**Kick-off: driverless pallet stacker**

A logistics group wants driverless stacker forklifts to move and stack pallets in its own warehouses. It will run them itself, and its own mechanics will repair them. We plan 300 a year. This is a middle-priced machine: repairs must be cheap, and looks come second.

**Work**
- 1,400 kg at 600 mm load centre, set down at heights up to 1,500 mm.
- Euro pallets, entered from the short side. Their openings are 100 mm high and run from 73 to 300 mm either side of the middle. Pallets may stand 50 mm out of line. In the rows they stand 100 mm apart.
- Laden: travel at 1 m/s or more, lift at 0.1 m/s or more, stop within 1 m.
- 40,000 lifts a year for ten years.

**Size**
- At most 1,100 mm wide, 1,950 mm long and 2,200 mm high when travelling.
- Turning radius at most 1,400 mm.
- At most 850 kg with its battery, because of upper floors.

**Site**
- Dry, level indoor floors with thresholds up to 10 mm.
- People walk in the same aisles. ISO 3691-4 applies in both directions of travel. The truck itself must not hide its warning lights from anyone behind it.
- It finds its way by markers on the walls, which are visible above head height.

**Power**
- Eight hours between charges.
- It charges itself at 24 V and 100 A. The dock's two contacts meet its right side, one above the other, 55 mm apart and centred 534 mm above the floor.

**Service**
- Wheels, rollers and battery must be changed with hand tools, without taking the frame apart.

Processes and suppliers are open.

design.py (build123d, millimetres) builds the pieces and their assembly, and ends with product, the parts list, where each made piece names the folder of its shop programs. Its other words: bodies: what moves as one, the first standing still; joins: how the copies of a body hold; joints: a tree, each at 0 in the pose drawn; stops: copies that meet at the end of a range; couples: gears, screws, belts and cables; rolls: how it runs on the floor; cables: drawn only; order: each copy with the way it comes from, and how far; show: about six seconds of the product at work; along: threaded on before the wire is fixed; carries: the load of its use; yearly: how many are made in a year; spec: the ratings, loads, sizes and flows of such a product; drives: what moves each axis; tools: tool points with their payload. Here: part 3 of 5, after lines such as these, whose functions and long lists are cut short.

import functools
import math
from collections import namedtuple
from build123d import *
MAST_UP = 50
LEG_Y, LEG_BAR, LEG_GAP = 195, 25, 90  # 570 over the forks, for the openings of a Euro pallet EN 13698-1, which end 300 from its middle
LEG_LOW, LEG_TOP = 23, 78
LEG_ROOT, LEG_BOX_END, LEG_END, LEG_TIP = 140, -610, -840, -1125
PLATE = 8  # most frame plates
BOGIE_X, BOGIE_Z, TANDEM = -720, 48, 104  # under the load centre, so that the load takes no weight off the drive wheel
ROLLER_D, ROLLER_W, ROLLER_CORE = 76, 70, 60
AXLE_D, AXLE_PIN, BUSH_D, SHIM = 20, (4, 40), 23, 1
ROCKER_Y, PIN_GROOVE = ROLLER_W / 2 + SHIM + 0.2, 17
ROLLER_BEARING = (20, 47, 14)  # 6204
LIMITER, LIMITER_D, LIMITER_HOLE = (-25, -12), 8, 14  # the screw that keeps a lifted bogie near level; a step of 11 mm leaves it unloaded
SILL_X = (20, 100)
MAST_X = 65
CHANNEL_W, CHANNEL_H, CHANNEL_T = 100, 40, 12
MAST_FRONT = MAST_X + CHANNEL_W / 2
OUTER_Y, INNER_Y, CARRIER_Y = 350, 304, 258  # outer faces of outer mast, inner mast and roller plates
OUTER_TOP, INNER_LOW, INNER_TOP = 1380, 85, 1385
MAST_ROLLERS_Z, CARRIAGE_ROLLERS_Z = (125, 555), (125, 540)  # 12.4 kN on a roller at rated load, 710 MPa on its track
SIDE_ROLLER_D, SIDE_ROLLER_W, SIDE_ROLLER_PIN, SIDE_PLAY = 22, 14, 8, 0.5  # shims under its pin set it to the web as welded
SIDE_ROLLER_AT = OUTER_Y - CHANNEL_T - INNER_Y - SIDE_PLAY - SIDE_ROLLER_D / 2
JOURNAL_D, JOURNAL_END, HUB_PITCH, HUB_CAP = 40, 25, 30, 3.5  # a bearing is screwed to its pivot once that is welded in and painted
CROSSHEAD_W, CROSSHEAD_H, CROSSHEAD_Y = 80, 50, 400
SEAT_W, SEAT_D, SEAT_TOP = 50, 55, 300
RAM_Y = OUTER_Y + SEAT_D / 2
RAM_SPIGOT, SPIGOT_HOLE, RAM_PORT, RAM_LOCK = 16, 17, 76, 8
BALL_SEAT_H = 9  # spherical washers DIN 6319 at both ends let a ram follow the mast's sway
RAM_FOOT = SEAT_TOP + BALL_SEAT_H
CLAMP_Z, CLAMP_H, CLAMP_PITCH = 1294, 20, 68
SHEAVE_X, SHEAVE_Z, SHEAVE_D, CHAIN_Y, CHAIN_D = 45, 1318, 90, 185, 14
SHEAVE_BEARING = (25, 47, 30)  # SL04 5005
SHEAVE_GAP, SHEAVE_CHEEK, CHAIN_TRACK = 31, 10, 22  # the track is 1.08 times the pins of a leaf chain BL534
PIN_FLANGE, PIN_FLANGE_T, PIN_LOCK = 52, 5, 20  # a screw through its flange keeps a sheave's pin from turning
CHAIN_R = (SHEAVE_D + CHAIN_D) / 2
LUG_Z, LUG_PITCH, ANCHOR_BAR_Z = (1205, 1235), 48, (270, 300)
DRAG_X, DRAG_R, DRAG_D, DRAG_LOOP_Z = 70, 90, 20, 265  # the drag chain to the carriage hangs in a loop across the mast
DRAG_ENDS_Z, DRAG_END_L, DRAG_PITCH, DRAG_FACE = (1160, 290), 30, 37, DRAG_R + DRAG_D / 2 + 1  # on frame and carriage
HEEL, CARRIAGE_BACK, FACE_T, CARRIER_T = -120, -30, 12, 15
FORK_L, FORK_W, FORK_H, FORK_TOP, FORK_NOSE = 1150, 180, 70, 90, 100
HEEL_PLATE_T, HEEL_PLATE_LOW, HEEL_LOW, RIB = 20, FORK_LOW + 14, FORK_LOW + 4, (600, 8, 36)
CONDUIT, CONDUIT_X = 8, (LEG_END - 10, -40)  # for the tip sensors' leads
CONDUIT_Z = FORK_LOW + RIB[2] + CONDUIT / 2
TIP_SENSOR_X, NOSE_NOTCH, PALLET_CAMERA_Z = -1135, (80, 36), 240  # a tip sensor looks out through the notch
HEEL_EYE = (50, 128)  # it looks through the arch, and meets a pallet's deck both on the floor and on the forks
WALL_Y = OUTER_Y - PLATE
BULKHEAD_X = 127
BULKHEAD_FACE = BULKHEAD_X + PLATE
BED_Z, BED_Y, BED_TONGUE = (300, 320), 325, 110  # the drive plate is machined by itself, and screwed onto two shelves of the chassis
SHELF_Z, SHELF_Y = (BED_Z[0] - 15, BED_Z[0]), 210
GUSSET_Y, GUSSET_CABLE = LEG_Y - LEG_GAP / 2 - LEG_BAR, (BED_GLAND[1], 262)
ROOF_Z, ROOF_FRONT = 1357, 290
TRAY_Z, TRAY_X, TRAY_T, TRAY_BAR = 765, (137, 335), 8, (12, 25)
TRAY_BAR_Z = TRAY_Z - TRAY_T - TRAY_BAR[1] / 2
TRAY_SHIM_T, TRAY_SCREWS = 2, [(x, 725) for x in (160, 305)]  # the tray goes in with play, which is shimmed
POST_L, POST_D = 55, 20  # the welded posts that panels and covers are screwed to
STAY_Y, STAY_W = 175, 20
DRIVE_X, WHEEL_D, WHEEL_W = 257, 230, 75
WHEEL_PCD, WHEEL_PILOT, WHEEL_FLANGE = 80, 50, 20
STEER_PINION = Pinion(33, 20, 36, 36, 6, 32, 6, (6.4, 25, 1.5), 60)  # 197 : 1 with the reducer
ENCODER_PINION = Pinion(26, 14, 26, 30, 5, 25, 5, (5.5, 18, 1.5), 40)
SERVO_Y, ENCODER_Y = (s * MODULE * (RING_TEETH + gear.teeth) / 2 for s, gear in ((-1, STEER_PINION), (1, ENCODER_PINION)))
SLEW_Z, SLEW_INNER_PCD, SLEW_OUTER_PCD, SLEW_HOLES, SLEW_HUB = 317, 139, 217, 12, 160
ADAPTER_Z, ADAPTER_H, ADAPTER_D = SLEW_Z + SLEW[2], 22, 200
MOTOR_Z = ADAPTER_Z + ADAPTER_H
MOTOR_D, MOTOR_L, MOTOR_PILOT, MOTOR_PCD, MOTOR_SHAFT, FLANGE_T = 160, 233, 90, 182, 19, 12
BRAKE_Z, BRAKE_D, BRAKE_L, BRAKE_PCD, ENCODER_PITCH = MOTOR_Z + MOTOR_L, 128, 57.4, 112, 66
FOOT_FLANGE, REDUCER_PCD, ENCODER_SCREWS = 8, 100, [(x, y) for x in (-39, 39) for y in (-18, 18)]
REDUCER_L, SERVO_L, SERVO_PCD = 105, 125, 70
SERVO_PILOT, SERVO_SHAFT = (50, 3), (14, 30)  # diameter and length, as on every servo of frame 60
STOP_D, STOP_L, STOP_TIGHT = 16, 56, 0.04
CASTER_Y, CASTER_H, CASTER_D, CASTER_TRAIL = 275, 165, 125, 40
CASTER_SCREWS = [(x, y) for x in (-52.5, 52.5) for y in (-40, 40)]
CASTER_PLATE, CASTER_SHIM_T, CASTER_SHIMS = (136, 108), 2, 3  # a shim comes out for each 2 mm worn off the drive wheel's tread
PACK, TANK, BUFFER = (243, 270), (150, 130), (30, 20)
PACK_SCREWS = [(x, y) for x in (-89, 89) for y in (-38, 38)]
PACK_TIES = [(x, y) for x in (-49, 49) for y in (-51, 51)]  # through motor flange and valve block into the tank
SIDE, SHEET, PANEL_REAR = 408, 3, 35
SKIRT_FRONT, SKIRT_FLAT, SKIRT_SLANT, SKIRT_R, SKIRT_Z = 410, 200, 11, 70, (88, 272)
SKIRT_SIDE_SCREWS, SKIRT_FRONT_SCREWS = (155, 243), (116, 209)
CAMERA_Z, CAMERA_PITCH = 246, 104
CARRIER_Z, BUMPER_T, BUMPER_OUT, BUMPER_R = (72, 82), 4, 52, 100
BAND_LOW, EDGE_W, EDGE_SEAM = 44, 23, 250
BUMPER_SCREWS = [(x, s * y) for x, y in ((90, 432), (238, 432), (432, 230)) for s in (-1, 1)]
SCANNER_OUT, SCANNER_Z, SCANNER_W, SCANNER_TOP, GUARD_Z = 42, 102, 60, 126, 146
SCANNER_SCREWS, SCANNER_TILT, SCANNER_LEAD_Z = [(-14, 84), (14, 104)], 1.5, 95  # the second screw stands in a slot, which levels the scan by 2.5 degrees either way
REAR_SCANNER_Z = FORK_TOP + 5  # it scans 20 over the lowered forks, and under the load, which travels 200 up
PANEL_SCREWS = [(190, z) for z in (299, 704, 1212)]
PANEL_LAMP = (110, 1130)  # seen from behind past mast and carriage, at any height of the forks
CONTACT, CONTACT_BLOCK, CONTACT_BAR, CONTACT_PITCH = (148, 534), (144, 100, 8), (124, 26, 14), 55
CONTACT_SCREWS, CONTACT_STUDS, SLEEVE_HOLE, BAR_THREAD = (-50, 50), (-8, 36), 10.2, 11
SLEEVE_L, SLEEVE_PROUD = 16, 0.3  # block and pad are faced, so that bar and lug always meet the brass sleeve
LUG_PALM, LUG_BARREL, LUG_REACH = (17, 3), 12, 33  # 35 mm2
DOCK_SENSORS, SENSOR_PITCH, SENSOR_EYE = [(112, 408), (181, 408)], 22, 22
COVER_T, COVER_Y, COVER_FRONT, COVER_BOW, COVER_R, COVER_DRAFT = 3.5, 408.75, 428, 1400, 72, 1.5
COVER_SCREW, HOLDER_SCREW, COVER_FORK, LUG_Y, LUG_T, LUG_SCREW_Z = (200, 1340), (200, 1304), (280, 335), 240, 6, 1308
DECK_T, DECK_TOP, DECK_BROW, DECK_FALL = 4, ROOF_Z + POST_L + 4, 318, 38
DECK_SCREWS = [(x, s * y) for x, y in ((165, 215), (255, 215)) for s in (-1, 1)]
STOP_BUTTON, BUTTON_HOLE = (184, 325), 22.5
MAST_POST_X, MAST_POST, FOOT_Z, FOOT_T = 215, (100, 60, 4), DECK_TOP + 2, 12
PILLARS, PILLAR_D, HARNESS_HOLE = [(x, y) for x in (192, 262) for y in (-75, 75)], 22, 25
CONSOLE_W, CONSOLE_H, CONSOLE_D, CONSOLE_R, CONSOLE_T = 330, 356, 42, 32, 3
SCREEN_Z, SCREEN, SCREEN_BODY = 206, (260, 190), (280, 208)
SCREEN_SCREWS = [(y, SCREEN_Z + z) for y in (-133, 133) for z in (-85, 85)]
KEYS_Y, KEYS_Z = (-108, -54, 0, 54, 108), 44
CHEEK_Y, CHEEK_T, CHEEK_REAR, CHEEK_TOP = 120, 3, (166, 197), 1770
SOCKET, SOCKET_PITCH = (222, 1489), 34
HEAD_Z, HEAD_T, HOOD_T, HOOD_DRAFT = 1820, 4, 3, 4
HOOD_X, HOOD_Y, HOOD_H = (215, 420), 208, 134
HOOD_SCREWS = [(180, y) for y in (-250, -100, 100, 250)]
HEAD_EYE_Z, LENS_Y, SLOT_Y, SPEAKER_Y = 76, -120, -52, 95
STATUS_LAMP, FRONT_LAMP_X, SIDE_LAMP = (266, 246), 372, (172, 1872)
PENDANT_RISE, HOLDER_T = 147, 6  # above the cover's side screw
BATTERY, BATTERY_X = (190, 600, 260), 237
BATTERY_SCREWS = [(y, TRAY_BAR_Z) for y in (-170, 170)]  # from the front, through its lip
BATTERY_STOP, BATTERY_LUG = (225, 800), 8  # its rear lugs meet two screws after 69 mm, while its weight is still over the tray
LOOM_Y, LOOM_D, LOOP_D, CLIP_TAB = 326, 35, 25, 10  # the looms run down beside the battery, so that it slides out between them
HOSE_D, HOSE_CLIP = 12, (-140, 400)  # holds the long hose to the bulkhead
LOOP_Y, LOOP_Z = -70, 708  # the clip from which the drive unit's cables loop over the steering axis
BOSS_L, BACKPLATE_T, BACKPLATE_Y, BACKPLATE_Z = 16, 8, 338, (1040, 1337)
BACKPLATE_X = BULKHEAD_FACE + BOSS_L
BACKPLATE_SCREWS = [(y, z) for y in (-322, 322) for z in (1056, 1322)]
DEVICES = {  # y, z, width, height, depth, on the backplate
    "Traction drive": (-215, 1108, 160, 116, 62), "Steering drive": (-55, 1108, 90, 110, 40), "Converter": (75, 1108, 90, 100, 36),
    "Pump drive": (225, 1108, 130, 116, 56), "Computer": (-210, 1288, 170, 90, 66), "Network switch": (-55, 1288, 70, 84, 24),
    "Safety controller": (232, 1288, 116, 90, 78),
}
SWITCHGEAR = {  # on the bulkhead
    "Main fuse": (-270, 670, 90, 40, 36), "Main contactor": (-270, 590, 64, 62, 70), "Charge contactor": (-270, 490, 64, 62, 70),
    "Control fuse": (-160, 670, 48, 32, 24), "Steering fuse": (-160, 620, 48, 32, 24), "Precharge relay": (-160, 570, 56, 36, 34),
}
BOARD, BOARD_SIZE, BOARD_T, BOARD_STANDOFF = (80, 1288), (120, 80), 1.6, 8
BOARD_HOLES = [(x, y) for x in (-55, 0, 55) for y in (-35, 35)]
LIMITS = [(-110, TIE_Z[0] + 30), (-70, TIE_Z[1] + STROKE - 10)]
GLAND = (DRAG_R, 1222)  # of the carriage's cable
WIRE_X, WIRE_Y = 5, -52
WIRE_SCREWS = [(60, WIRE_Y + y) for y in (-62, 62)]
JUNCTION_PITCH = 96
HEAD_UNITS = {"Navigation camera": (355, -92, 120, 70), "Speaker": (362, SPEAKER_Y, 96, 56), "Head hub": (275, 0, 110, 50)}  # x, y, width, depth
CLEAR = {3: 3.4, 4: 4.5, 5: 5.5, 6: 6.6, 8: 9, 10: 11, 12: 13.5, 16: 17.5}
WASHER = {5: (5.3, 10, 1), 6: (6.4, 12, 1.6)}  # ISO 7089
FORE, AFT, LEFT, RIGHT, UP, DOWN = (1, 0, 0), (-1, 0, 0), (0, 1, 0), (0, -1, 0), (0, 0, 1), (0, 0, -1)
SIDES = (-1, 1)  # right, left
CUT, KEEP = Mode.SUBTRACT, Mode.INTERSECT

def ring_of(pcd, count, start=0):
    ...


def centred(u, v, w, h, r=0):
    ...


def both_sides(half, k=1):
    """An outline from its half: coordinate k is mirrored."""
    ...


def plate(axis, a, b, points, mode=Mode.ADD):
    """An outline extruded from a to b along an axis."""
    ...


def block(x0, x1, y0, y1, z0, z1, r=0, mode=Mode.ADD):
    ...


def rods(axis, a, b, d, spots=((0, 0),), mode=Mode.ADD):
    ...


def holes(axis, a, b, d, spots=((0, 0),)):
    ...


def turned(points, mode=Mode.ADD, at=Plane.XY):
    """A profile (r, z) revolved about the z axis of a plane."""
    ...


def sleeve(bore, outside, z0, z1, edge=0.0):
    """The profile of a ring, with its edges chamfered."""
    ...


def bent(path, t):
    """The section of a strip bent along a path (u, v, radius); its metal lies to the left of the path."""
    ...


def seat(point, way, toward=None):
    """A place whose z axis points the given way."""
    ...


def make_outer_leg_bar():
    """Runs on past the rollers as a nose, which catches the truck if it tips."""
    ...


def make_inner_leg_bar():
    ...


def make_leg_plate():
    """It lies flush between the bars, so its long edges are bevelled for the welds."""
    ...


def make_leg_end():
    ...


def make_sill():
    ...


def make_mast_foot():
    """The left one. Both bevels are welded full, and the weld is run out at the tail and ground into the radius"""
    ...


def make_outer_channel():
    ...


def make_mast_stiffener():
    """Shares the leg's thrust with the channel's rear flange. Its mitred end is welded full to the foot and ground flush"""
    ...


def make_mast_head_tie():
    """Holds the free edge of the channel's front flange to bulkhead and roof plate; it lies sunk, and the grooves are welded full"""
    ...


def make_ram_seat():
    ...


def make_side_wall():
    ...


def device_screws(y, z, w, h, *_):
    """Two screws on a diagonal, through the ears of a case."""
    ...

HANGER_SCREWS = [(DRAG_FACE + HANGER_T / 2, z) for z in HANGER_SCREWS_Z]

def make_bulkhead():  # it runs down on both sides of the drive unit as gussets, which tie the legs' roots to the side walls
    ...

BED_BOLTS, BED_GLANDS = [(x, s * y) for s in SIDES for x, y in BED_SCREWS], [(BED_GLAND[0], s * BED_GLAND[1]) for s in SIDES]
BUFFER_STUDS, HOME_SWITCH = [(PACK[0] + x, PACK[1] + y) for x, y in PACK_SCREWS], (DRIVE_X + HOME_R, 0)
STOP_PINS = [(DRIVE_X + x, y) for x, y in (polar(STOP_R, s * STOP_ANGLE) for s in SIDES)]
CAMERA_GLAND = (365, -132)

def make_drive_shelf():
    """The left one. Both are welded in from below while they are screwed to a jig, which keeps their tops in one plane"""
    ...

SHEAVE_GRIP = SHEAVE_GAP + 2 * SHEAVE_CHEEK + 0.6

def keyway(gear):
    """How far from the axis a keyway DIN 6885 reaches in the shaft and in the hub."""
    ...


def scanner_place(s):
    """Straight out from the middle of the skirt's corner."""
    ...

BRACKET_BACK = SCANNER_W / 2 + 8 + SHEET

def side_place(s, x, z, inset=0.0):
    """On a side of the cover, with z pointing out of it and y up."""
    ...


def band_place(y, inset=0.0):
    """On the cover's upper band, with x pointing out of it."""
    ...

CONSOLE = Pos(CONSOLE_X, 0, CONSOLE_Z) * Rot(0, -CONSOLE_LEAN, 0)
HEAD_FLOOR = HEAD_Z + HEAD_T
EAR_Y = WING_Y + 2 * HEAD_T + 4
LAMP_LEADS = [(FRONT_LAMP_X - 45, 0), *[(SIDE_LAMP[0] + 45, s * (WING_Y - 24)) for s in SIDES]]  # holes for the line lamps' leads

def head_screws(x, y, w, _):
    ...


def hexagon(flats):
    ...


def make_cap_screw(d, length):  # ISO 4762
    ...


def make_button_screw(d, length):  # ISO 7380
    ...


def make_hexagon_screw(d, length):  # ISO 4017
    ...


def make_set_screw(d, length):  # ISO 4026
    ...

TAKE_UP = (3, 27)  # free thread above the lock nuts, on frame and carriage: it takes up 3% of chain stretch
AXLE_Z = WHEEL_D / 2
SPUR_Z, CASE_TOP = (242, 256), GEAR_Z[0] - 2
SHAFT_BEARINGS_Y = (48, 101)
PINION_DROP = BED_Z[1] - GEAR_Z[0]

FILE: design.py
def pinion_shaft(gear, top):
    """Keyed, and tapped at its end, for a steering pinion."""
    shoulder, r = gear.length - PINION_DROP, gear.bore / 2 - 0.01
    turned([(0, 0.3 - PINION_DROP), (r - 0.5, 0.3 - PINION_DROP), (r, 0.8 - PINION_DROP), (r, shoulder), (collar(gear) / 2, shoulder), (collar(gear) / 2, top), (0, top)])
    plate("X", keyway(gear)[0], gear.bore, centred(0, gear.length / 2 - PINION_DROP, gear.key, gear.key_length, gear.key / 2), CUT)
    holes("Z", -PINION_DROP, 16 - PINION_DROP, gear.screw)


def collar(gear):
    return gear.bore + gear.key - 2


def pilot_and_bore(gear):
    turned(sleeve(0, gear.pilot - 0.04, -5, 1, 0.5))
    holes("Z", -5, 24, collar(gear) + 0.08)


def make_reducer_case():
    with BuildPart() as case:
        plate("Z", 0, FOOT_FLANGE, centred(0, 0, 84, 84, 7))
        rods("Z", FOOT_FLANGE, REDUCER_L - 33, 80)
        plate("Z", REDUCER_L - 33, REDUCER_L, centred(0, 0, 60, 60, 7))
        pilot_and_bore(STEER_PINION)
        holes("Z", 0, FOOT_FLANGE, CLEAR[6], ring_of(REDUCER_PCD, 4, 45))
        holes("Z", 24, 66, 64)
        holes("Z", 66, REDUCER_L, 26.08)
        holes("Z", REDUCER_L - SERVO_PILOT[1] - 0.5, REDUCER_L, SERVO_PILOT[0] + 0.02)
        holes("Z", REDUCER_L - 14, REDUCER_L, 5, ring_of(SERVO_PCD, 4, 45))
    return case.part


def make_reducer_output():
    with BuildPart() as shaft:
        pinion_shaft(STEER_PINION, 24.1)
        rods("Z", 24.1, 50, 62)  # planet carrier
    return shaft.part


def make_reducer_input():
    """Hollow and keywayed for the servo's shaft."""
    (d, length), top = SERVO_SHAFT, REDUCER_L - SERVO_PILOT[1] - 1
    with BuildPart() as shaft:
        turned([(0, 50.2), (6, 50.2), (6, 60), (16, 60), (16, 65.9), (13, 65.9), (13, top), (0, top)])
        holes("Z", REDUCER_L - length - 1, top, d + 0.02)
        block(0, d / 2 + 2.3, -2.51, 2.51, REDUCER_L - length - 1, top, mode=CUT)
    return shaft.part


def make_servo_stator():
    with BuildPart() as stator:
        plate("Z", 0, SERVO_L - 25, centred(0, 0, 60, 60, 7))
        rods("Z", SERVO_L - 25, SERVO_L, 56)  # encoder cap
        turned(sleeve(0, SERVO_PILOT[0] - 0.02, -SERVO_PILOT[1], 1, 0.4))
        holes("Z", 7, SERVO_L - 25, 11, ring_of(SERVO_PCD + 2, 4, 45))
        holes("Z", 7, SERVO_L - 25, 14, ring_of(SERVO_PCD + 10, 4, 45))
        holes("Z", 0, 7, CLEAR[5], ring_of(SERVO_PCD, 4, 45))
        block(30, 42, -12, 12, SERVO_L - 55, SERVO_L - 30, 2)
        holes("Z", -SERVO_PILOT[1], SERVO_L - 15, SERVO_SHAFT[0] + 0.08)
        holes("Z", 18, 78, 33)
    return stator.part


def make_servo_rotor():
    r, low = SERVO_SHAFT[0] / 2, -SERVO_SHAFT[1]
    with BuildPart() as rotor:
        turned([(0, low), (r - 0.5, low), (r, low + 0.5), (r, 18.1), (16, 18.1), (16, 77.9), (r, 77.9), (r, SERVO_L - 17), (0, SERVO_L - 17)])
        plate("X", r - 3, r + 2, centred(0, low + 13, 5, 22, 2.5))  # its key
    return rotor.part


ANGLE_ENCODER_L = 62


def make_angle_encoder():
    with BuildPart() as case:
        plate("Z", 0, FOOT_FLANGE, centred(0, 0, 94, 62, 8))
        turned([(0, FOOT_FLANGE), (29, FOOT_FLANGE), (29, ANGLE_ENCODER_L, 3), (0, ANGLE_ENCODER_L)])
        pilot_and_bore(ENCODER_PINION)
        holes("Z", 0, FOOT_FLANGE, CLEAR[6], ENCODER_SCREWS)
        holes("Z", 24, 28, 40)
    return case.part


def make_angle_encoder_shaft():
    with BuildPart() as shaft:
        pinion_shaft(ENCODER_PINION, 24.1)
        rods("Z", 24.1, 27.9, 36)  # code disc
    return shaft.part


def make_caster_plate():
    with BuildPart() as top:
        plate("Z", CASTER_H - 6, CASTER_H, centred(0, 0, *CASTER_PLATE, 10))
        turned([(0, CASTER_H - 24), (20, CASTER_H - 24), (20, CASTER_H - 21), (12, CASTER_H - 21), (12, CASTER_H - 10), (38, CASTER_H - 10),
                (38, CASTER_H - 6), (0, CASTER_H - 6)])
        holes("Z", CASTER_H - 6, CASTER_H, CLEAR[8], CASTER_SCREWS)
    return top.part


def make_caster_fork():
    z = CASTER_D / 2
    with BuildPart() as fork:
        turned(sleeve(24.1, 84, CASTER_H - 20.95, CASTER_H - 10.05, 1))
        for s in SIDES:
            plate("Y", s * 27, s * 33, [(26, CASTER_H - 20), (-30, CASTER_H - 20), (-CASTER_TRAIL - 24, z - 18, 18), (-CASTER_TRAIL + 16, z - 18, 14),
                                        (26, CASTER_H - 50, 20)])
        rods("Y", -37, 37, 20, [(-CASTER_TRAIL, z)])
        rods("Y", -37, 37, 14, [(12, CASTER_H - 56)])  # pivot of the swing arm
        rods("Z", CASTER_H - 50, CASTER_H - 20, 30, [(36, 0)])  # spring pot
    return fork.part


def make_caster_wheel():
    with BuildPart() as wheel:
        turned(both_sides([(10.04, 26.9), (20, 26.9), (20, 12, 3), (44, 12, 3), (44, 25), (CASTER_D / 2, 25, 5)]))
    return wheel.part


# ==== Bought parts: sensors, lamps and controls

def make_scanner_body():
    with BuildPart() as body:
        plate("Z", 60, SCANNER_TOP - 8, centred(0, 0, SCANNER_W, SCANNER_W, 6))
        for s in SIDES:
            holes("Y", s * SCANNER_W / 2, s * (SCANNER_W / 2 - 8), 4, SCANNER_SCREWS)
    return body.part


def make_scanner_collar():
    with BuildPart() as collar:
        plate("Z", 30, 60, [(-30, -30, 6), (30, -30, 22), (30, 30, 22), (-30, 30, 6)])
    return collar.part


def make_scanner_window():
    with BuildPart() as window:
        turned([(0, 0), (21, 0, 3), (26, 30), (0, 30)])
    return window.part


def make_depth_camera():
    with BuildPart() as camera:
        plate("Z", -9, 0, centred(0, 0, 84, 26, 4))
        plate("Z", -3, 0, centred(0, 0, CAMERA_PITCH + 12, 16, 4))
        plate("Z", 0, 4, centred(0, 0, 84, 20, 8))
        holes("Z", 2.5, 4, 12, [(x, 0) for x in (-28, 4, 26)])
        holes("Z", -3, 0, CLEAR[3], [(s * CAMERA_PITCH / 2, 0) for s in SIDES])
    return camera.part


def make_photo_sensor(end_eye=False, tapped_holes=False):
    """Lies on z = 0; its eye looks toward -z, or out of its end toward +y."""
    with BuildPart() as sensor:
        block(-16, 16, -8, SENSOR_EYE + 10, 0, 12, 2)
        holes("Z", 0, 12, 3 if tapped_holes else CLEAR[3], [(s * SENSOR_PITCH / 2, 0) for s in SIDES])
        if end_eye:
            plate("Y", SENSOR_EYE + 9, SENSOR_EYE + 10, centred(0, 6, 20, 8, 3), CUT)
        else:
            plate("Z", 0, 1, centred(0, SENSOR_EYE, 13, 9, 4), CUT)
    return sensor.part


def make_proximity_switch():
    with BuildPart() as switch:
        turned(sleeve(0, 8, 0, 50, 0.4))
    return switch.part


def make_wire_encoder():
    with BuildPart() as encoder:
        plate("Z", 0, 5, centred(0, 0, 60, 140, 5))
        block(-35, 35, -24, 24, 5, 80, 5)
        rods("Y", 24, 52, 52, [(-8, 48)])
        block(WIRE_X - WIRE_SCREWS[0][0] - 8, -30, -8, 8, 50, 80, 2)  # the wire's outlet
        holes("Z", 0, 5, CLEAR[6], [(0, y - WIRE_Y) for _, y in WIRE_SCREWS])
    return encoder.part


def make_junction_box():
    with BuildPart() as box:
        plate("Z", 0, 3, centred(0, 0, 24, JUNCTION_PITCH + 14, 4))
        block(-20, 20, -40, 40, 0, 36, 4)
        holes("Z", 0, 3, CLEAR[5], [(0, s * JUNCTION_PITCH / 2) for s in SIDES])
    return box.part


TERMINALS = {  # power studs, signal sockets, and those of an upper row
    "Traction drive": (5, 5), "Steering drive": (0, 6), "Converter": (0, 7), "Pump drive": (4, 3), "Computer": (0, 10), "Network switch": (0, 4),
    "Safety controller": (0, 9, 8), "Main fuse": (2, 0), "Main contactor": (2, 1), "Charge contactor": (2, 1), "Control fuse": (2, 0), "Steering fuse": (2, 0),
    "Precharge relay": (2, 1),
}


def terminals(name):
    """The places (x, y) of a unit's studs and of its sockets."""
    (_, _, w, h, _), (studs, sockets, *upper) = (DEVICES | SWITCHGEAR)[name], TERMINALS[name]
    row = lambda count, y: [(w * ((k + 0.5) / count - 0.5), y) for k in range(count)]
    return row(studs, -h / 4 - (h > 80) * 10), row(sockets, -h / 4 if not studs else -5 if h > 80 else h / 4) + row(sum(upper), h / 4)


def make_device(name, fins=0):
    """A boxed unit that lies on z = 0, with two ears, and its terminals on top."""
    _, _, w, h, d = (DEVICES | SWITCHGEAR)[name]
    studs, sockets = terminals(name)
    with BuildPart() as unit:
        plate("Z", 0, 3, centred(0, 0, w + 24, h, 3))
        plate("Z", 3, d, centred(0, 0, w, h, 4))
        for k in range(fins):
            y = h / 2 - 7 * (k + 1)
            block(-w / 2, w / 2, y - 1.5, y + 1.5, d - 6, d, mode=CUT)
        if studs:
            rods("Z", d, d + 8, 16, studs)
        for at in sockets:
            plate("Z", d, d + 8, centred(*at, 12, 16))
        holes("Z", 0, 3, CLEAR[5], device_screws(0, 0, w, h))
    return unit.part


BATTERY_BOX = (-262, 110, 40, 70)  # y, z, depth and height of its terminal box


def make_battery():
    d, w, h = BATTERY
    (y, z, out, high), lip = BATTERY_BOX, TRAY_X[1] - BATTERY_X
    with BuildPart() as battery:
        plate("Y", -200, 200, bent([(0, 0), (lip, 0), (lip, -32)], 4))
        plate("Z", 0, h - 14, centred(0, 0, d, w, 6))
        plate("Z", h - 14, h, centred(0, 0, d + 2, w + 2, 7))
        for s in SIDES:
            plate("Z", h / 2, h / 2 + 14, bent([(d / 2, s * 120 - 62), (d / 2 + 42, s * 120 - 62, 20), (d / 2 + 42, s * 120 + 62, 20), (d / 2, s * 120 + 62)], 10))  # handles
            block(-d / 2, 10 - d / 2, s * (w / 2 - 8), s * (w / 2 + BATTERY_LUG), 15, 55)
        block(d / 2, d / 2 + out, y - 30, y + 30, z - high / 2, z + high / 2, 3)
        holes("X", lip, lip + 4, CLEAR[8], [(u, v - TRAY_Z) for u, v in BATTERY_SCREWS])
    return battery.part


def make_screen():
    with BuildPart() as screen:
        plate("X", 0, CONSOLE_D, centred(0, SCREEN_Z, *SCREEN_BODY, 7))
        plate("X", CONSOLE_D, CONSOLE_D + 5, centred(0, SCREEN_Z, SCREEN_BODY[0] + 14, SCREEN_BODY[1] + 24, 12))
        plate("X", CONSOLE_D + 2, CONSOLE_D + 5, centred(0, SCREEN_Z, *SCREEN), CUT)
        holes("X", 0, 12, 5, SCREEN_SCREWS)
    return screen.part


def make_screen_glass():
    with BuildPart() as glass:
        plate("X", CONSOLE_D + 2, CONSOLE_D + 4, centred(0, SCREEN_Z, SCREEN[0] - 2.5, SCREEN[1] - 2.5))
    return glass.part

def make_push_button(key=False):
    with BuildPart() as button:
        turned([(0, -30), (9, -30), (9, -14), (11, -14), (11, 0), (13, 0), (13, 2), (10.5, 3.5), (9, 3.5), (9, 2.5), (8, 2.5), (8, 4), (0, 4.5)])
        if key:
            plate("X", -1, 1, [(-4, 4), (4, 4), (4, 10), (11, 14, 4), (11, 30, 8), (-11, 30, 8), (-11, 14, 4), (-4, 10)])
    return button.part


def make_stop_body():
    with BuildPart() as body:
        turned([(0, -14), (11, -14), (11, 0), (30, 0), (30, 1.5), (14.75, 1.5), (14.75, 11, 1.2), (9, 11), (9, 5), (0, 5)])
        plate("Z", -47, -14, centred(0, 0, 15, 15, 2))
    return body.part


def make_stop_head():
    with BuildPart() as head:
        turned([(0, 10), (8.9, 10), (8.9, 20), (20, 20, 1.5), (20, 39, 9.5), (0, 39)])
    return head.part


def make_status_lamp():
    with BuildPart() as lamp:
        turned([(0, -22), (11, -22), (11, 0), (25, 0), (25, 20), (0, 20)])
    return lamp.part


def make_status_dome():
    with BuildPart() as dome:
        turned([(0, 20), (23, 20), (23, 70, 20), (0, 70)])
    return dome.part


LAMP_BEAM = Plane((8, 0, 34), (1, 0, -1), (1, 0, 1))


def make_line_lamp():
    with BuildPart() as lamp:
        rods("Z", 0, 18, 26)
        turned([(0, -24), (20, -24, 4), (26, -8), (26, 32), (22, 32), (22, 26), (0, 26)], at=LAMP_BEAM)
        holes("Z", 0, 12, 6)
    return lamp.part


def make_line_lens():
    with BuildPart() as lens:
        turned([(0, 26), (22, 26), (22, 35, 3), (0, 38)], at=LAMP_BEAM)
    return lens.part


def make_head_unit(name, height, nose=None):
    """A boxed unit on the head plate; its nose, a lens hood or a horn, points forward."""
    x, y, w, d = HEAD_UNITS[name]
    with BuildPart() as unit:
        plate("Z", 0, 4, centred(0, 0, 16, w + 26, 3))
        plate("Z", 0, height, centred(0, 0, d, w, 4))
        if nose:
            rods("X", d / 2, HOOD_X[1] - 14 - x, nose[1], [(nose[0] - y, HEAD_EYE_Z)])
        holes("Z", 0, 4, CLEAR[4], head_screws(0, 0, w, d))
    return unit.part


def make_socket():
    with BuildPart() as socket:
        plate("Z", 0, 3, centred(0, 0, 26, SOCKET_PITCH + 10, 8))
        turned([(0, -12), (9.8, -12), (9.8, 3), (12, 3), (12, 6), (13.5, 6), (13.5, 24), (10, 28), (0, 28)])
        holes("Z", 0, 3, CLEAR[3], [(0, s * SOCKET_PITCH / 2) for s in SIDES])
    return socket.part


def make_small_socket():  # M8 x 1, to IEC 61076-2-104
    with BuildPart() as socket:
        turned([(0, -9), (4, -9), (4, 0), (5, 0), (5, 11, 1), (0, 11)])
        plate("Z", 0, 3, hexagon(11))
    return socket.part


PENDANT_D, PENDANT_GRIP = 58, (-20, -158)  # its depth, and the end of its grip


def make_pendant():
    """Lies with its magnetic back on z = 0; +y is up."""
    u, v = PENDANT_GRIP
    with BuildPart() as pendant:
        plate("Z", 0, PENDANT_D, centred(0, 0, 104, 94, 14))
        plate("Z", 12, 50, [(-30, -40), (u - 19, v, 8), (u + 19, v, 8), (32, -80, 30), (34, -40)])
        fillet([e for e in pendant.faces().filter_by(Plane.XY).sort_by(Axis.Z)[-1].edges()], 4)
        plate("Z", PENDANT_D - 2, PENDANT_D, centred(0, 0, 88, 80, 8), CUT)
        holes("Z", 0, 8, 42.2)  # for its magnet
    return pendant.part


PENDANT_KEYS = [(21, 19), (21, -19), (-19, -19)]


def make_pendant_face():
    with BuildPart() as face:
        plate("Z", PENDANT_D - 2, PENDANT_D - 0.5, centred(0, 0, 88, 80, 8))
        rods("Z", PENDANT_D - 0.5, PENDANT_D + 6, 26, [(-19, 19)])
        block(-22, -16, 7, 31, PENDANT_D + 6, PENDANT_D + 14, 2)  # selector knob
    return face.part


def make_pendant_key():
    with BuildPart() as key:
        plate("Z", PENDANT_D - 0.5, PENDANT_D + 5, centred(0, 0, 18, 20, 3))
    return key.part


# ==== Where each copy stands; of a pair, the right one comes first

HERE = Location()
MAST, CARRIAGE, DRIVE = Pos(0, 0, MAST_UP), Pos(0, 0, 2 * MAST_UP), Pos(DRIVE_X, 0, 0)
ALONG_Y = Rot(-90, 0, 0)  # lays a piece's z axis along y
SHOULDER = FORK_TOP - PLATE
BACKPLATE_FACE = BACKPLATE_X + BACKPLATE_T
WING_TOP = HEAD_FLOOR + POST_L + HOOD_T
CHAIN_FRONT, CHAIN_REAR = SHEAVE_X + CHAIN_R, SHEAVE_X - CHAIN_R
CONDUIT_Y = LEG_Y - FORK_W / 2 + PLATE + CONDUIT / 2
NUT_H, THIN_NUT_H = 14.8, 8


def facing(s, x, y, z=0):
    """The left copy as drawn, the right one turned half round."""
    return Pos(x, s * y, z) * Rot(0, 0, 90 - 90 * s)


def lying(s, y, t):
    """For a flat piece of thickness t whose inner face is y from the middle."""
    return Pos(0, y if s > 0 else -y - t, 0)


def outward(s, x, y, z):
    """z points out of that side, and y up."""
    return seat((x, s * y, z), (0, s, 0), (-s, 0, 0))


def on_wall(x, y, z):
    """z points forward, x to the left and y up."""
    return seat((x, y, z), FORE, LEFT)


def flipped(s, height):
    return Pos(0, 0, height) * Rot(180, 0, 0) if s > 0 else HERE


OVER = Rot(180, 0, 0)
BOGIES = [Pos(BOGIE_X, s * LEG_Y, BOGIE_Z) for s in SIDES]
ROLLERS = [Pos(BOGIE_X + k * TANDEM / 2, s * LEG_Y, ROLLER_D / 2) * ALONG_Y for s in SIDES for k in SIDES]
ROCKERS = [bogie * Pos(0, k * (ROCKER_Y + PLATE / 2), 0) * Rot(90, 0, 0) * Pos(0, 0, -PLATE / 2) for bogie in BOGIES for k in SIDES]
ROLLER_ENDS = [roller * end for roller in ROLLERS for end in (OVER, HERE)]
PIVOTS = [at * outward(s, MAST_X, y, z) for at, y, heights in ((MAST, INNER_Y, MAST_ROLLERS_Z), (CARRIAGE, CARRIER_Y, CARRIAGE_ROLLERS_Z)) for s in SIDES for z in heights]
RAM_SEATS = [at * Pos(MAST_X, s * RAM_Y, z) for at, z in ((HERE, SEAT_TOP), (MAST, INNER_TOP - BALL_SEAT_H)) for s in SIDES]
DRAG_ENDS = [at * seat((DRAG_X, s * DRAG_FACE, z + DRAG_END_L / 2), (0, -s, 0), FORE) for at, s, z in zip((HERE, CARRIAGE), (1, -1), DRAG_ENDS_Z)]
SHEAVES = [MAST * Pos(SHEAVE_X, s * CHAIN_Y, SHEAVE_Z) for s in SIDES]
SHEAVE_PINS = [at * Rot(0, 0, 180 * (at.position.Y < 0)) * ALONG_Y * Pos(0, 0, 0.3 - SHEAVE_GRIP / 2) for at in SHEAVES]  # they go in from the mast's middle
ANCHORS = [*[Pos(CHAIN_FRONT, s * CHAIN_Y, LUG_Z[1]) for s in SIDES], *[CARRIAGE * Pos(CHAIN_REAR, s * CHAIN_Y, ANCHOR_BAR_Z[1]) for s in SIDES]]
CASTERS = [Pos(DRIVE_X, s * CASTER_Y, 0) for s in SIDES]
SERVO, ANGLE_ENCODER = (Pos(DRIVE_X, y, BED_Z[1]) for y in (SERVO_Y, ENCODER_Y))
STEER_GEAR, ENCODER_GEAR = (at * Rot(0, 0, -90 * s) * Pos(0, 0, -PINION_DROP) for at, s in zip((SERVO, ANGLE_ENCODER), SIDES))
STEER_WASHER, ENCODER_WASHER = (at * Pos(0, 0, -gear.washer[2]) for at, gear in ((STEER_GEAR, STEER_PINION), (ENCODER_GEAR, ENCODER_PINION)))
MOTOR, BRAKE = DRIVE * Pos(0, 0, MOTOR_Z), DRIVE * Pos(0, 0, BRAKE_Z)
POWER_PACK = Pos(*PACK, BED_Z[1] + BUFFER[1])
BUFFERS = [Pos(*at, BED_Z[1]) for at in BUFFER_STUDS]
SCANNERS = [*[scanner_place(s) for s in SIDES], Pos(SILL_X[0] - PLATE - BRACKET_BACK, 0, REAR_SCANNER_Z) * Rot(0, 0, 180)]
CAMERAS = [on_wall(SKIRT_FRONT - SHEET, 0, CAMERA_Z), CARRIAGE * seat((HEEL + FACE_T, 0, PALLET_CAMERA_Z), AFT, RIGHT)]
FORK_SENSORS = [CARRIAGE * seat((TIP_SENSOR_X, s * LEG_Y, SHOULDER), DOWN, RIGHT) for s in SIDES]
HEEL_SENSOR = CARRIAGE * seat((HEEL + FACE_T, HEEL_EYE[0], HEEL_EYE[1] + SENSOR_EYE), FORE, RIGHT)
DOCKS = [outward(1, x, SHEET - SIDE, z) for x, z in DOCK_SENSORS]
CONTACTS = outward(-1, CONTACT[0], SIDE, CONTACT[1])
PLAIN_STUDS, CABLE_LUGS = ([CONTACTS * Pos(u, s * CONTACT_PITCH / 2, CONTACT_BLOCK[2] - SLEEVE_L) * OVER for s in SIDES] for u in CONTACT_STUDS)
CASES = {name: on_wall(BACKPLATE_FACE if name in DEVICES else BULKHEAD_FACE, *size[:2]) for name, size in (DEVICES | SWITCHGEAR).items()}
BOARD_FOOT = on_wall(BACKPLATE_FACE, *BOARD)
STOP_BUTTONS = [Pos(STOP_BUTTON[0], s * STOP_BUTTON[1], DECK_TOP) for s in SIDES]
STATUS_LAMPS = [Pos(STATUS_LAMP[0], s * STATUS_LAMP[1], WING_TOP) for s in SIDES]
PANEL_LAMPS = [outward(s, PANEL_LAMP[0], SIDE, PANEL_LAMP[1]) for s in SIDES]
LINE_LAMPS = [*[seat((SIDE_LAMP[0], s * EAR_Y, SIDE_LAMP[1]), (0, s, 0), DOWN) for s in SIDES], seat((FRONT_LAMP_X, 0, HEAD_Z), DOWN, FORE)]
BUTTONS = [CONSOLE * on_wall(CONSOLE_D, y, KEYS_Z) for y in KEYS_Y]
SOCKETS = [outward(s, SOCKET[0], CHEEK_Y, SOCKET[1]) for s in SIDES]
HOLDER = side_place(-1, *COVER_SCREW)
HANDSET = HOLDER * Pos(0, PENDANT_RISE, HOLDER_T)
COVER_LUGS = [band_place(s * LUG_Y, COVER_T + 0.1) for s in SIDES]
WIRE_ENCODER = Pos(WIRE_SCREWS[0][0], WIRE_Y, LEG_TOP)
CLIPS = [*[seat((TRAY_X[1], s * (LOOM_Y - LOOM_D / 2 - CLIP_TAB), TRAY_BAR_Z), FORE, (0, s, 0)) for s in SIDES],
         seat((BULKHEAD_FACE, LOOP_Y, LOOP_Z - LOOP_D / 2 - CLIP_TAB), FORE, UP),
         seat((BULKHEAD_FACE, HOSE_CLIP[0], HOSE_CLIP[1] + HOSE_D / 2 + CLIP_TAB), FORE, DOWN)]
JUNCTION = CARRIAGE * Pos(CHAIN_REAR, 0, ANCHOR_BAR_Z[1])


def spread(places, spots, z=0):
    return [at * Pos(*p, z) for at in places for p in spots]


def pair(pitch):
    return [(s * pitch / 2, 0) for s in SIDES]


def upright_pair(pitch):
    return [(0, s * pitch / 2) for s in SIDES]


def on_washers(name, d):
    return spread(WASHERS[name], [(0, 0)], WASHER[d][2])


# Washers lie under the screws that bear on plastic
WASHERS = {
    "Contact block washer": spread([CONTACTS], [(u, 0) for u in CONTACT_SCREWS], CONTACT_BLOCK[2]),
    "Contact washer": PLAIN_STUDS + spread(CABLE_LUGS, [(0, 0)], LUG_PALM[1]),
    "Cover washer": [side_place(1, *COVER_SCREW), *[band_place(s * LUG_Y) * on_wall(0, 0, LUG_SCREW_Z) for s in SIDES]],
    "Deck washer": spread([HERE], DECK_SCREWS, DECK_TOP),
    "Hood washer": spread([HERE], HOOD_SCREWS, WING_TOP),
}

# Screws by their use: head, thread, length, places
SCREWS = {
    "Pivot set screw, thread lock": ("ISO4026", 8, 12, [bogie * Pos(0, s * (LEG_GAP + LEG_BAR) / 2, PIN_GROOVE / 2 + 12) for bogie, s in zip(BOGIES, SIDES)]),
    "Bogie limiter, thread lock": ("ISO7380", 8, 30, [seat((BOGIE_X + LIMITER[0], s * GUSSET_Y, BOGIE_Z + LIMITER[1]), (0, -s, 0)) for s in SIDES]),
    "Ram set screw, thread lock": ("ISO4026", 8, 12, [seat((MAST_X - RAM_SPIGOT / 2 - 11.95, s * RAM_Y, SEAT_TOP - RAM_LOCK), AFT) for s in SIDES]),
    "Caster screw, thread lock": ("ISO4762", 8, 20, [at * OVER for at in spread(CASTERS, CASTER_SCREWS, CASTER_H - 6)]),
    "Drive plate screw, thread lock": ("ISO4762", 12, 35, spread([HERE], BED_BOLTS, BED_Z[1])),
    "Bearing screw": ("ISO4762", 8, 35, spread([DRIVE], ring_of(SLEW_OUTER_PCD, SLEW_HOLES, 15), ADAPTER_Z - 8.6)),
    "Gearbox screw": ("ISO4762", 8, 95, spread([DRIVE], ring_of(SLEW_INNER_PCD, SLEW_HOLES, 15), MOTOR_Z - 9)),
    "Wheel screw, thread lock": ("ISO4762", 12, 30, [outward(-1, DRIVE_X + x, -6, AXLE_Z + z) for x, z in ring_of(WHEEL_PCD, 5, 90)]),
    "Motor screw": ("ISO4762", 8, 30, spread([MOTOR], ring_of(MOTOR_PCD, 4, 45), FLANGE_T)),
    "Brake screw": ("ISO4762", 6, 70, spread([BRAKE], ring_of(BRAKE_PCD, 3, 60), BRAKE_L)),
    "Encoder screw, thread lock": ("ISO4762", 3, 8, spread([BRAKE], upright_pair(ENCODER_PITCH), BRAKE_L + 2)),
    "Servo screw": ("ISO4762", 6, 20, spread([SERVO], ring_of(REDUCER_PCD, 4, 45), FOOT_FLANGE) + spread([ANGLE_ENCODER], ENCODER_SCREWS, FOOT_FLANGE)),
    "Servo flange screw": ("ISO4762", 5, 16, spread([SERVO], ring_of(SERVO_PCD, 4, 45), REDUCER_L + 7)),
    "Pinion screw, thread lock": ("ISO7380", STEER_PINION.screw, 12, [STEER_WASHER * OVER]),
    "Encoder pinion screw, thread lock": ("ISO7380", ENCODER_PINION.screw, 12, [ENCODER_WASHER * OVER]),
    "Pack screw, thread lock": ("ISO4762", 8, 12, spread([POWER_PACK], PACK_SCREWS, 6)),
    "Pack tie screw": ("ISO4762", 6, 70, spread([POWER_PACK], PACK_TIES, 240)),
    "Clamp screw": ("ISO4762", 6, 65, [outward(s, MAST_X + k * CLAMP_PITCH / 2, OUTER_Y + SEAT_D, CLAMP_Z) for s in SIDES for k in SIDES]),
    "Sheave screw, thread lock": ("ISO4762", 6, 12, [at * Pos(0, -PIN_LOCK, -PIN_FLANGE_T) * OVER for at in SHEAVE_PINS]),
    "Hub screw, thread lock": ("ISO7380", 4, 12, spread(PIVOTS, pair(HUB_PITCH), JOURNAL_END + HUB_CAP)),
    "Lug screw, thread lock": ("ISO4762", 12, 30, [on_wall(BULKHEAD_FACE, s * CHAIN_Y + k * LUG_PITCH / 2, sum(LUG_Z) / 2) for s in SIDES for k in SIDES]),
    "Hanger screw, thread lock": ("ISO4762", 6, 20, [on_wall(BULKHEAD_FACE, *at) for at in HANGER_SCREWS]),
    "Drag chain screw, nylon patch": ("ISO4762", 5, 10, spread(DRAG_ENDS, pair(DRAG_PITCH), 3)),
    "Tray screw, thread lock": ("ISO4762", 8, 20, [outward(s, x, OUTER_Y, z) for s in SIDES for x, z in TRAY_SCREWS]),
    "Battery screw, thread lock": ("ISO4762", 8, 16, [on_wall(TRAY_X[1] + 4, *at) for at in BATTERY_SCREWS]),
    "Battery stop screw, thread lock": ("ISO4017", 8, 45, [outward(s, BATTERY_STOP[0], OUTER_Y, BATTERY_STOP[1]) for s in SIDES]),
    "Clip screw, thread lock": ("ISO7380", 6, 10, spread(CLIPS, [(0, 0)], 2)),
    "Backplate screw, thread lock": ("ISO7380", 6, 20, [on_wall(BACKPLATE_FACE, *at) for at in BACKPLATE_SCREWS]),
    "Device screw, nylon patch": ("ISO4762", 5, 10, [CASES[name] * Pos(*at, 3) for name, size in DEVICES.items() for at in device_screws(0, 0, *size[2:])]),
    "Switchgear screw, thread lock": ("ISO4762", 5, 10, [CASES[name] * Pos(*at, 3) for name, size in SWITCHGEAR.items() for at in device_screws(0, 0, *size[2:])]),
    "Board screw": ("ISO4762", 3, 16, spread([BOARD_FOOT], BOARD_HOLES, BOARD_STANDOFF + BOARD_T)),
    "Wire encoder screw, thread lock": ("ISO7380", 6, 16, spread([HERE], WIRE_SCREWS, LEG_TOP + 5)),
    "Junction screw, thread lock": ("ISO4762", 5, 10, spread([JUNCTION], upright_pair(JUNCTION_PITCH), 3)),
    "Sensor screw": ("ISO4762", 3, 16, spread([*FORK_SENSORS, HEEL_SENSOR], pair(SENSOR_PITCH), 12)),
    "Camera screw, thread lock": ("ISO7380", 3, 6, [at * OVER for at in spread(CAMERAS, pair(CAMERA_PITCH), -3)]),
    "Scanner screw, thread lock": ("ISO7380", 4, 10, [at * outward(s, x, SCANNER_W / 2 + SHEET, z) for at in SCANNERS for s in SIDES for x, z in SCANNER_SCREWS]),
    "Bumper screw, thread lock": ("ISO7380", 8, 12, spread([HERE], BUMPER_SCREWS, CARRIER_Z[1] + BUMPER_T)),
    "Skirt screw, thread lock": ("ISO7380", 8, 16, [*[outward(s, MAST_X, SIDE, z) for s in SIDES for z in SKIRT_SIDE_SCREWS],
                                       *[on_wall(SKIRT_FRONT, s * STAY_Y, z) for s in SIDES for z in SKIRT_FRONT_SCREWS]]),
    "Panel screw, thread lock": ("ISO7380", 6, 16, [outward(s, x, SIDE, z) for s in SIDES for x, z in PANEL_SCREWS]),
    "Contact block screw, thread lock": ("ISO7380", 5, 20, on_washers("Contact block washer", 5)),
    "Contact screw": ("ISO4762", 6, 25, on_washers("Contact washer", 6)[:2]),
    "Terminal screw": ("ISO4762", 6, 30, on_washers("Contact washer", 6)[2:]),
    "Dock sensor screw": ("ISO4762", 3, 12, [outward(-1, x + s * SENSOR_PITCH / 2, SIDE, z) for x, z in DOCK_SENSORS for s in SIDES]),
    "Cover screw, nylon patch": ("ISO7380", 6, 12, on_washers("Cover washer", 6)),
    "Holder screw, nylon patch": ("ISO7380", 6, 20, [side_place(-1, *at) * Pos(0, 0, HOLDER_T) for at in (COVER_SCREW, HOLDER_SCREW)]),
    "Deck screw, nylon patch": ("ISO7380", 6, 16, on_washers("Deck washer", 6)),
    "Post screw": ("ISO4762", 10, 80, [at * OVER for at in spread([HERE], PILLARS, ROOF_Z - PLATE)]),
    "Screen screw, thread lock": ("ISO4762", 5, 10, [CONSOLE * seat((-SHEET, y, z), AFT) for y, z in SCREEN_SCREWS]),
    "Socket screw, thread lock": ("ISO4762", 3, 6, spread(SOCKETS, upright_pair(SOCKET_PITCH), 3)),
    "Head unit screw, nylon patch": ("ISO7380", 4, 8, spread([HERE], [at for size in HEAD_UNITS.values() for at in head_screws(*size)], HEAD_FLOOR + 4)),
    "Lamp screw, thread lock": ("ISO4762", 6, 12, [at * Pos(0, 0, -HEAD_T) * OVER for at in LINE_LAMPS]),
    "Hood screw, nylon patch": ("ISO7380", 6, 16, on_washers("Hood washer", 6)),
}

PLACES = {
    "Outer leg bar": [Pos(0, s * (LEG_Y + (LEG_GAP + LEG_BAR) / 2), 0) for s in SIDES],
    "Inner leg bar": [Pos(0, s * (LEG_Y - (LEG_GAP + LEG_BAR) / 2), 0) for s in SIDES],
    "Leg plate": [Pos(0, s * LEG_Y, 0) * flipped(-k, LEG_LOW + LEG_TOP) for s in SIDES for k in SIDES],
    "Leg end": [Pos(LEG_END + 6, s * LEG_Y, 0) for s in SIDES],
    "Mast foot": [flipped(-s, LEG_LOW + LEG_TOP) for s in SIDES],
    "Mast stiffener": [Pos(MAST_X - CHANNEL_W / 2, s * (OUTER_Y - CHANNEL_H / 2), LEG_TOP) for s in SIDES],
    "Mast head tie": [facing(s, (MAST_FRONT + BULKHEAD_X) / 2, 0) for s in SIDES],
    "Outer channel": [facing(s, MAST_X, OUTER_Y) * Rot(0, 0, 180) for s in SIDES],
    "Ram seat": [facing(s, MAST_X, RAM_Y) for s in SIDES],
    "Side wall": [lying(s, WALL_Y, PLATE) for s in SIDES],
    "Drive shelf": [flipped(-s, sum(SHELF_Z)) for s in SIDES],
    "Caster pedestal": CASTERS,
    "Skirt stay": [Pos(SKIRT_FRONT - SHEET, s * STAY_Y, 0) for s in SIDES],
    "Pillar": spread([HERE], PILLARS, ROOF_Z),
    "Cover pin": [outward(s, COVER_FORK[0], OUTER_Y, COVER_FORK[1]) for s in SIDES],
    "Panel post": [*[at for s in SIDES for at in (*[outward(s, x, OUTER_Y, z) for x, z in PANEL_SCREWS], side_place(s, *COVER_SCREW) * Pos(0, 0, -COVER_T - POST_L))],
                   *spread([HERE], DECK_SCREWS, ROOF_Z), *spread([HERE], HOOD_SCREWS, HEAD_FLOOR), side_place(-1, *HOLDER_SCREW) * Pos(0, 0, -COVER_T - POST_L)],
    "Backplate boss": [on_wall(BULKHEAD_FACE, *at) for at in BACKPLATE_SCREWS],
    "Cover lug": COVER_LUGS,
    "Rocker": ROCKERS,
    "Rocker bush": ROCKERS,
    "Roller axle": ROLLERS,
    "Roller core": ROLLERS,
    "Roller tyre": ROLLERS,
    "Roller bearing inner": [at * Pos(0, 0, ROLLER_W / 2 - ROLLER_BEARING[2]) for at in ROLLER_ENDS],
    "Roller bearing outer": [at * Pos(0, 0, ROLLER_W / 2 - ROLLER_BEARING[2]) for at in ROLLER_ENDS],
    "Roller shim": [at * Pos(0, 0, ROLLER_W / 2) for at in ROLLER_ENDS],
    "Bogie pin": [outward(s, BOGIE_X, LEG_Y, BOGIE_Z) for s in SIDES],
    "Axle pin": [at * seat((s * TANDEM / 2, ROLLER_D / 2 - BOGIE_Z - AXLE_PIN[1] / 2, PLATE / 2), LEFT) for at in ROCKERS for s in SIDES],
    "Caster shim": [at * Pos(0, 0, CASTER_H + k * CASTER_SHIM_T) for at in CASTERS for k in range(CASTER_SHIMS)],
    "Caster plate": CASTERS,
    "Caster fork": CASTERS,
    "Caster wheel": [at * Pos(-CASTER_TRAIL, 0, CASTER_D / 2) * ALONG_Y for at in CASTERS],
    "Inner channel": [MAST * facing(s, MAST_X, INNER_Y) * Rot(0, 0, 180) for s in SIDES],
    "Crosshead ear": [MAST * lying(s, CROSSHEAD_Y, PLATE) for s in SIDES],
    "Sheave cheek": [at * lying(s, SHEAVE_GAP / 2, SHEAVE_CHEEK) for at in SHEAVES for s in SIDES],
    "Sheave": [at * ALONG_Y for at in SHEAVES],
    "Sheave bearing inner": [at * ALONG_Y * Pos(0, 0, -SHEAVE_BEARING[2] / 2) for at in SHEAVES],
    "Sheave bearing outer": [at * ALONG_Y * Pos(0, 0, 0.5 - SHEAVE_BEARING[2] / 2) for at in SHEAVES],
    "Sheave pin": SHEAVE_PINS,
    "Sheave circlip": spread(SHEAVE_PINS, [(0, 0)], SHEAVE_GRIP + 0.25),
    "Roller pivot": PIVOTS,
    "Roller hub": PIVOTS,
    "Mast roller": PIVOTS,
    "Side roller": [at * seat((-SIDE_ROLLER_W / 2, 0, SIDE_ROLLER_AT), FORE) for at in PIVOTS],
    "Ram barrel": [Pos(MAST_X, s * RAM_Y, RAM_FOOT) for s in SIDES],
    "Ram rod": [MAST * Pos(MAST_X, s * RAM_Y, RAM_FOOT) for s in SIDES],
    "Cone seat": RAM_SEATS,
    "Ball washer": RAM_SEATS,
    "Rod screw, thread lock": RAM_SEATS[2:],
    "Drag chain end": DRAG_ENDS,
    "Ram clamp": [Pos(MAST_X, s * RAM_Y, CLAMP_Z - CLAMP_H / 2) for s in SIDES],
    "Anchor lug": [Pos(0, s * CHAIN_Y, 0) for s in SIDES],
    "Chain anchor": [at * Pos(0, 0, THIN_NUT_H + TAKE_UP[k // 2]) for k, at in enumerate(ANCHORS)],
    "Anchor lock nut": ANCHORS,
    "Anchor nut": [at * Pos(0, 0, LUG_Z[0] - LUG_Z[1] - NUT_H) for at in ANCHORS],
    "Fork": [CARRIAGE * Pos(0, s * LEG_Y, 0) for s in SIDES],
    "Fork nose": [CARRIAGE * Pos(0, s * LEG_Y, 0) for s in SIDES],
    "Carriage side": [CARRIAGE * facing(s, (HEEL + CARRIAGE_BACK) / 2, 0) for s in SIDES],
    "Heel plate": [CARRIAGE * lying(s, LEG_Y - FORK_W / 2 - HEEL_PLATE_T, HEEL_PLATE_T) for s in SIDES],
    "Outer heel plate": [CARRIAGE * lying(s, LEG_Y + FORK_W / 2, HEEL_PLATE_T) for s in SIDES],
    "Fork rib": [CARRIAGE * Pos(0, s * LEG_Y + k * (FORK_W / 2 - PLATE - RIB[1] / 2), 0) for s in SIDES for k in SIDES],
    "Fork conduit": [CARRIAGE * Pos(0, s * CONDUIT_Y, CONDUIT_Z) for s in SIDES],
    "Roller plate": [CARRIAGE * lying(s, CARRIER_Y - CARRIER_T, CARRIER_T) for s in SIDES],
    "Wheel shaft bearing": [DRIVE * Pos(0, y, AXLE_Z) * ALONG_Y for y in SHAFT_BEARINGS_Y],
    "Motor bearing": [MOTOR * Pos(0, 0, z) for z in (5, MOTOR_L - 21)],
    "Buffer stud": BUFFERS,
    "Buffer rubber": BUFFERS,
    "Buffer top": BUFFERS,
    "Tray shim": [lying(s, WALL_Y - TRAY_SHIM_T, TRAY_SHIM_T) for s in SIDES],
    "Steering stop pin": spread([HERE], STOP_PINS, BED_Z[1] - STOP_L),
    "Proximity switch": [Pos(*HOME_SWITCH, CASE_TOP + 2), *[on_wall(BULKHEAD_X - 2, *at) for at in LIMITS]],
    "Switch lock nut": [Pos(*HOME_SWITCH, BED_Z[1]), *[on_wall(BULKHEAD_FACE, *at) for at in LIMITS]],
    "Board spacer": spread([BOARD_FOOT], BOARD_HOLES),
    "Scanner roof": [Pos(0, 0, SCANNER_Z + SCANNER_TOP) * flipped(s, SHEET) for s in SIDES],
    "Scanner guard": [Pos(0, 0, GUARD_Z) * flipped(s, SHEET) for s in SIDES],
    "Scanner bracket": SCANNERS,
    "Scanner body": SCANNERS,
    "Scanner collar": SCANNERS,
    "Scanner window": SCANNERS,
    "Fork sensor": FORK_SENSORS,
    "Dock sensor": DOCKS,
    "Side safety edge": [flipped(s, BAND_LOW + CARRIER_Z[1]) for s in SIDES],
    "Contact bar": spread([CONTACTS], upright_pair(CONTACT_PITCH), CONTACT_BLOCK[2]),
    "Contact sleeve": [at * OVER for at in PLAIN_STUDS + CABLE_LUGS],
    "Terminal pad": spread([CONTACTS], upright_pair(CONTACT_PITCH)),
    "Cable lug": CABLE_LUGS,
    "Contact block nut": [at * OVER for at in spread([CONTACTS], [(u, 0) for u in CONTACT_SCREWS], -SHEET)],
    "Cover fork": [side_place(s, *COVER_FORK, COVER_T) * Rot(0, 0, 90 + 90 * s) * Pos(0, 0, -10) for s in SIDES],
    "Emergency stop body": STOP_BUTTONS,
    "Emergency stop head": STOP_BUTTONS,
    "Push button": [at for k, at in enumerate(BUTTONS) if k != 1],
    "Panel nut": [at * Pos(0, 0, -t - 5) for places, t in ((STOP_BUTTONS, DECK_T), (BUTTONS, CONSOLE_T), (STATUS_LAMPS, HOOD_T), (PANEL_LAMPS, SHEET)) for at in places],
    "Status lamp": STATUS_LAMPS + PANEL_LAMPS,
    "Status dome": STATUS_LAMPS + PANEL_LAMPS,
    "Line lamp": LINE_LAMPS,
    "Line lens": LINE_LAMPS,
    "Pendant key": spread([HANDSET], PENDANT_KEYS),
    "Scanner grommet": [at * seat((SHEET - BRACKET_BACK, 0, SCANNER_LEAD_Z), FORE) for at in SCANNERS],
    "Gusset grommet": [on_wall(BULKHEAD_FACE, s * GUSSET_CABLE[0], GUSSET_CABLE[1]) for s in SIDES],
    "Backplate grommet": [on_wall(BACKPLATE_FACE, *LIMITS[1])],
    "Console grommet": [CONSOLE * on_wall(0, KEYS_Y[1], KEYS_Z)],
    "Cable gland": [on_wall(BULKHEAD_FACE, *GLAND), *spread([HERE], [*BED_GLANDS, CAMERA_GLAND], BED_Z[1])],
    "Loom clip": CLIPS[:2],

    "Post grommet": [outward(s, SOCKET[0], MAST_POST[1] / 2, SOCKET[1]) for s in SIDES],
    "Head grommet": spread([HERE], LAMP_LEADS, HEAD_FLOOR),
} | WASHERS | {name: screw[3] for name, screw in SCREWS.items()}


def copies(name, piece):
    return [at * piece for at in PLACES[name]]


def screws(name):
    head, d, length, _ = SCREWS[name]
    return copies(name, {"ISO4762": make_cap_screw, "ISO7380": make_button_screw, "ISO4026": make_set_screw, "ISO4017": make_hexagon_screw}[head](d, length))


if __name__ == "__main__":
    assembly = Compound(children=[
        make_sill(),  # Sill-1
        *copies("Outer leg bar", make_outer_leg_bar()),  # Outer leg bar
        *copies("Inner leg bar", make_inner_leg_bar()),  # Inner leg bar
        *copies("Leg plate", make_leg_plate()),  # Leg plate
        *copies("Leg end", make_leg_end()),  # Leg end
        *copies("Mast foot", make_mast_foot()),  # Mast foot
        *copies("Outer channel", make_outer_channel()),  # Outer channel
        *copies("Mast stiffener", make_mast_stiffener()),  # Mast stiffener
        *copies("Ram seat", make_ram_seat()),  # Ram seat
        *copies("Side wall", make_side_wall()),  # Side wall
        make_bulkhead(),  # Bulkhead-1
        *copies("Mast head tie", make_mast_head_tie()),  # Mast head tie
        *copies("Drive shelf", make_drive_shelf()),  # Drive shelf
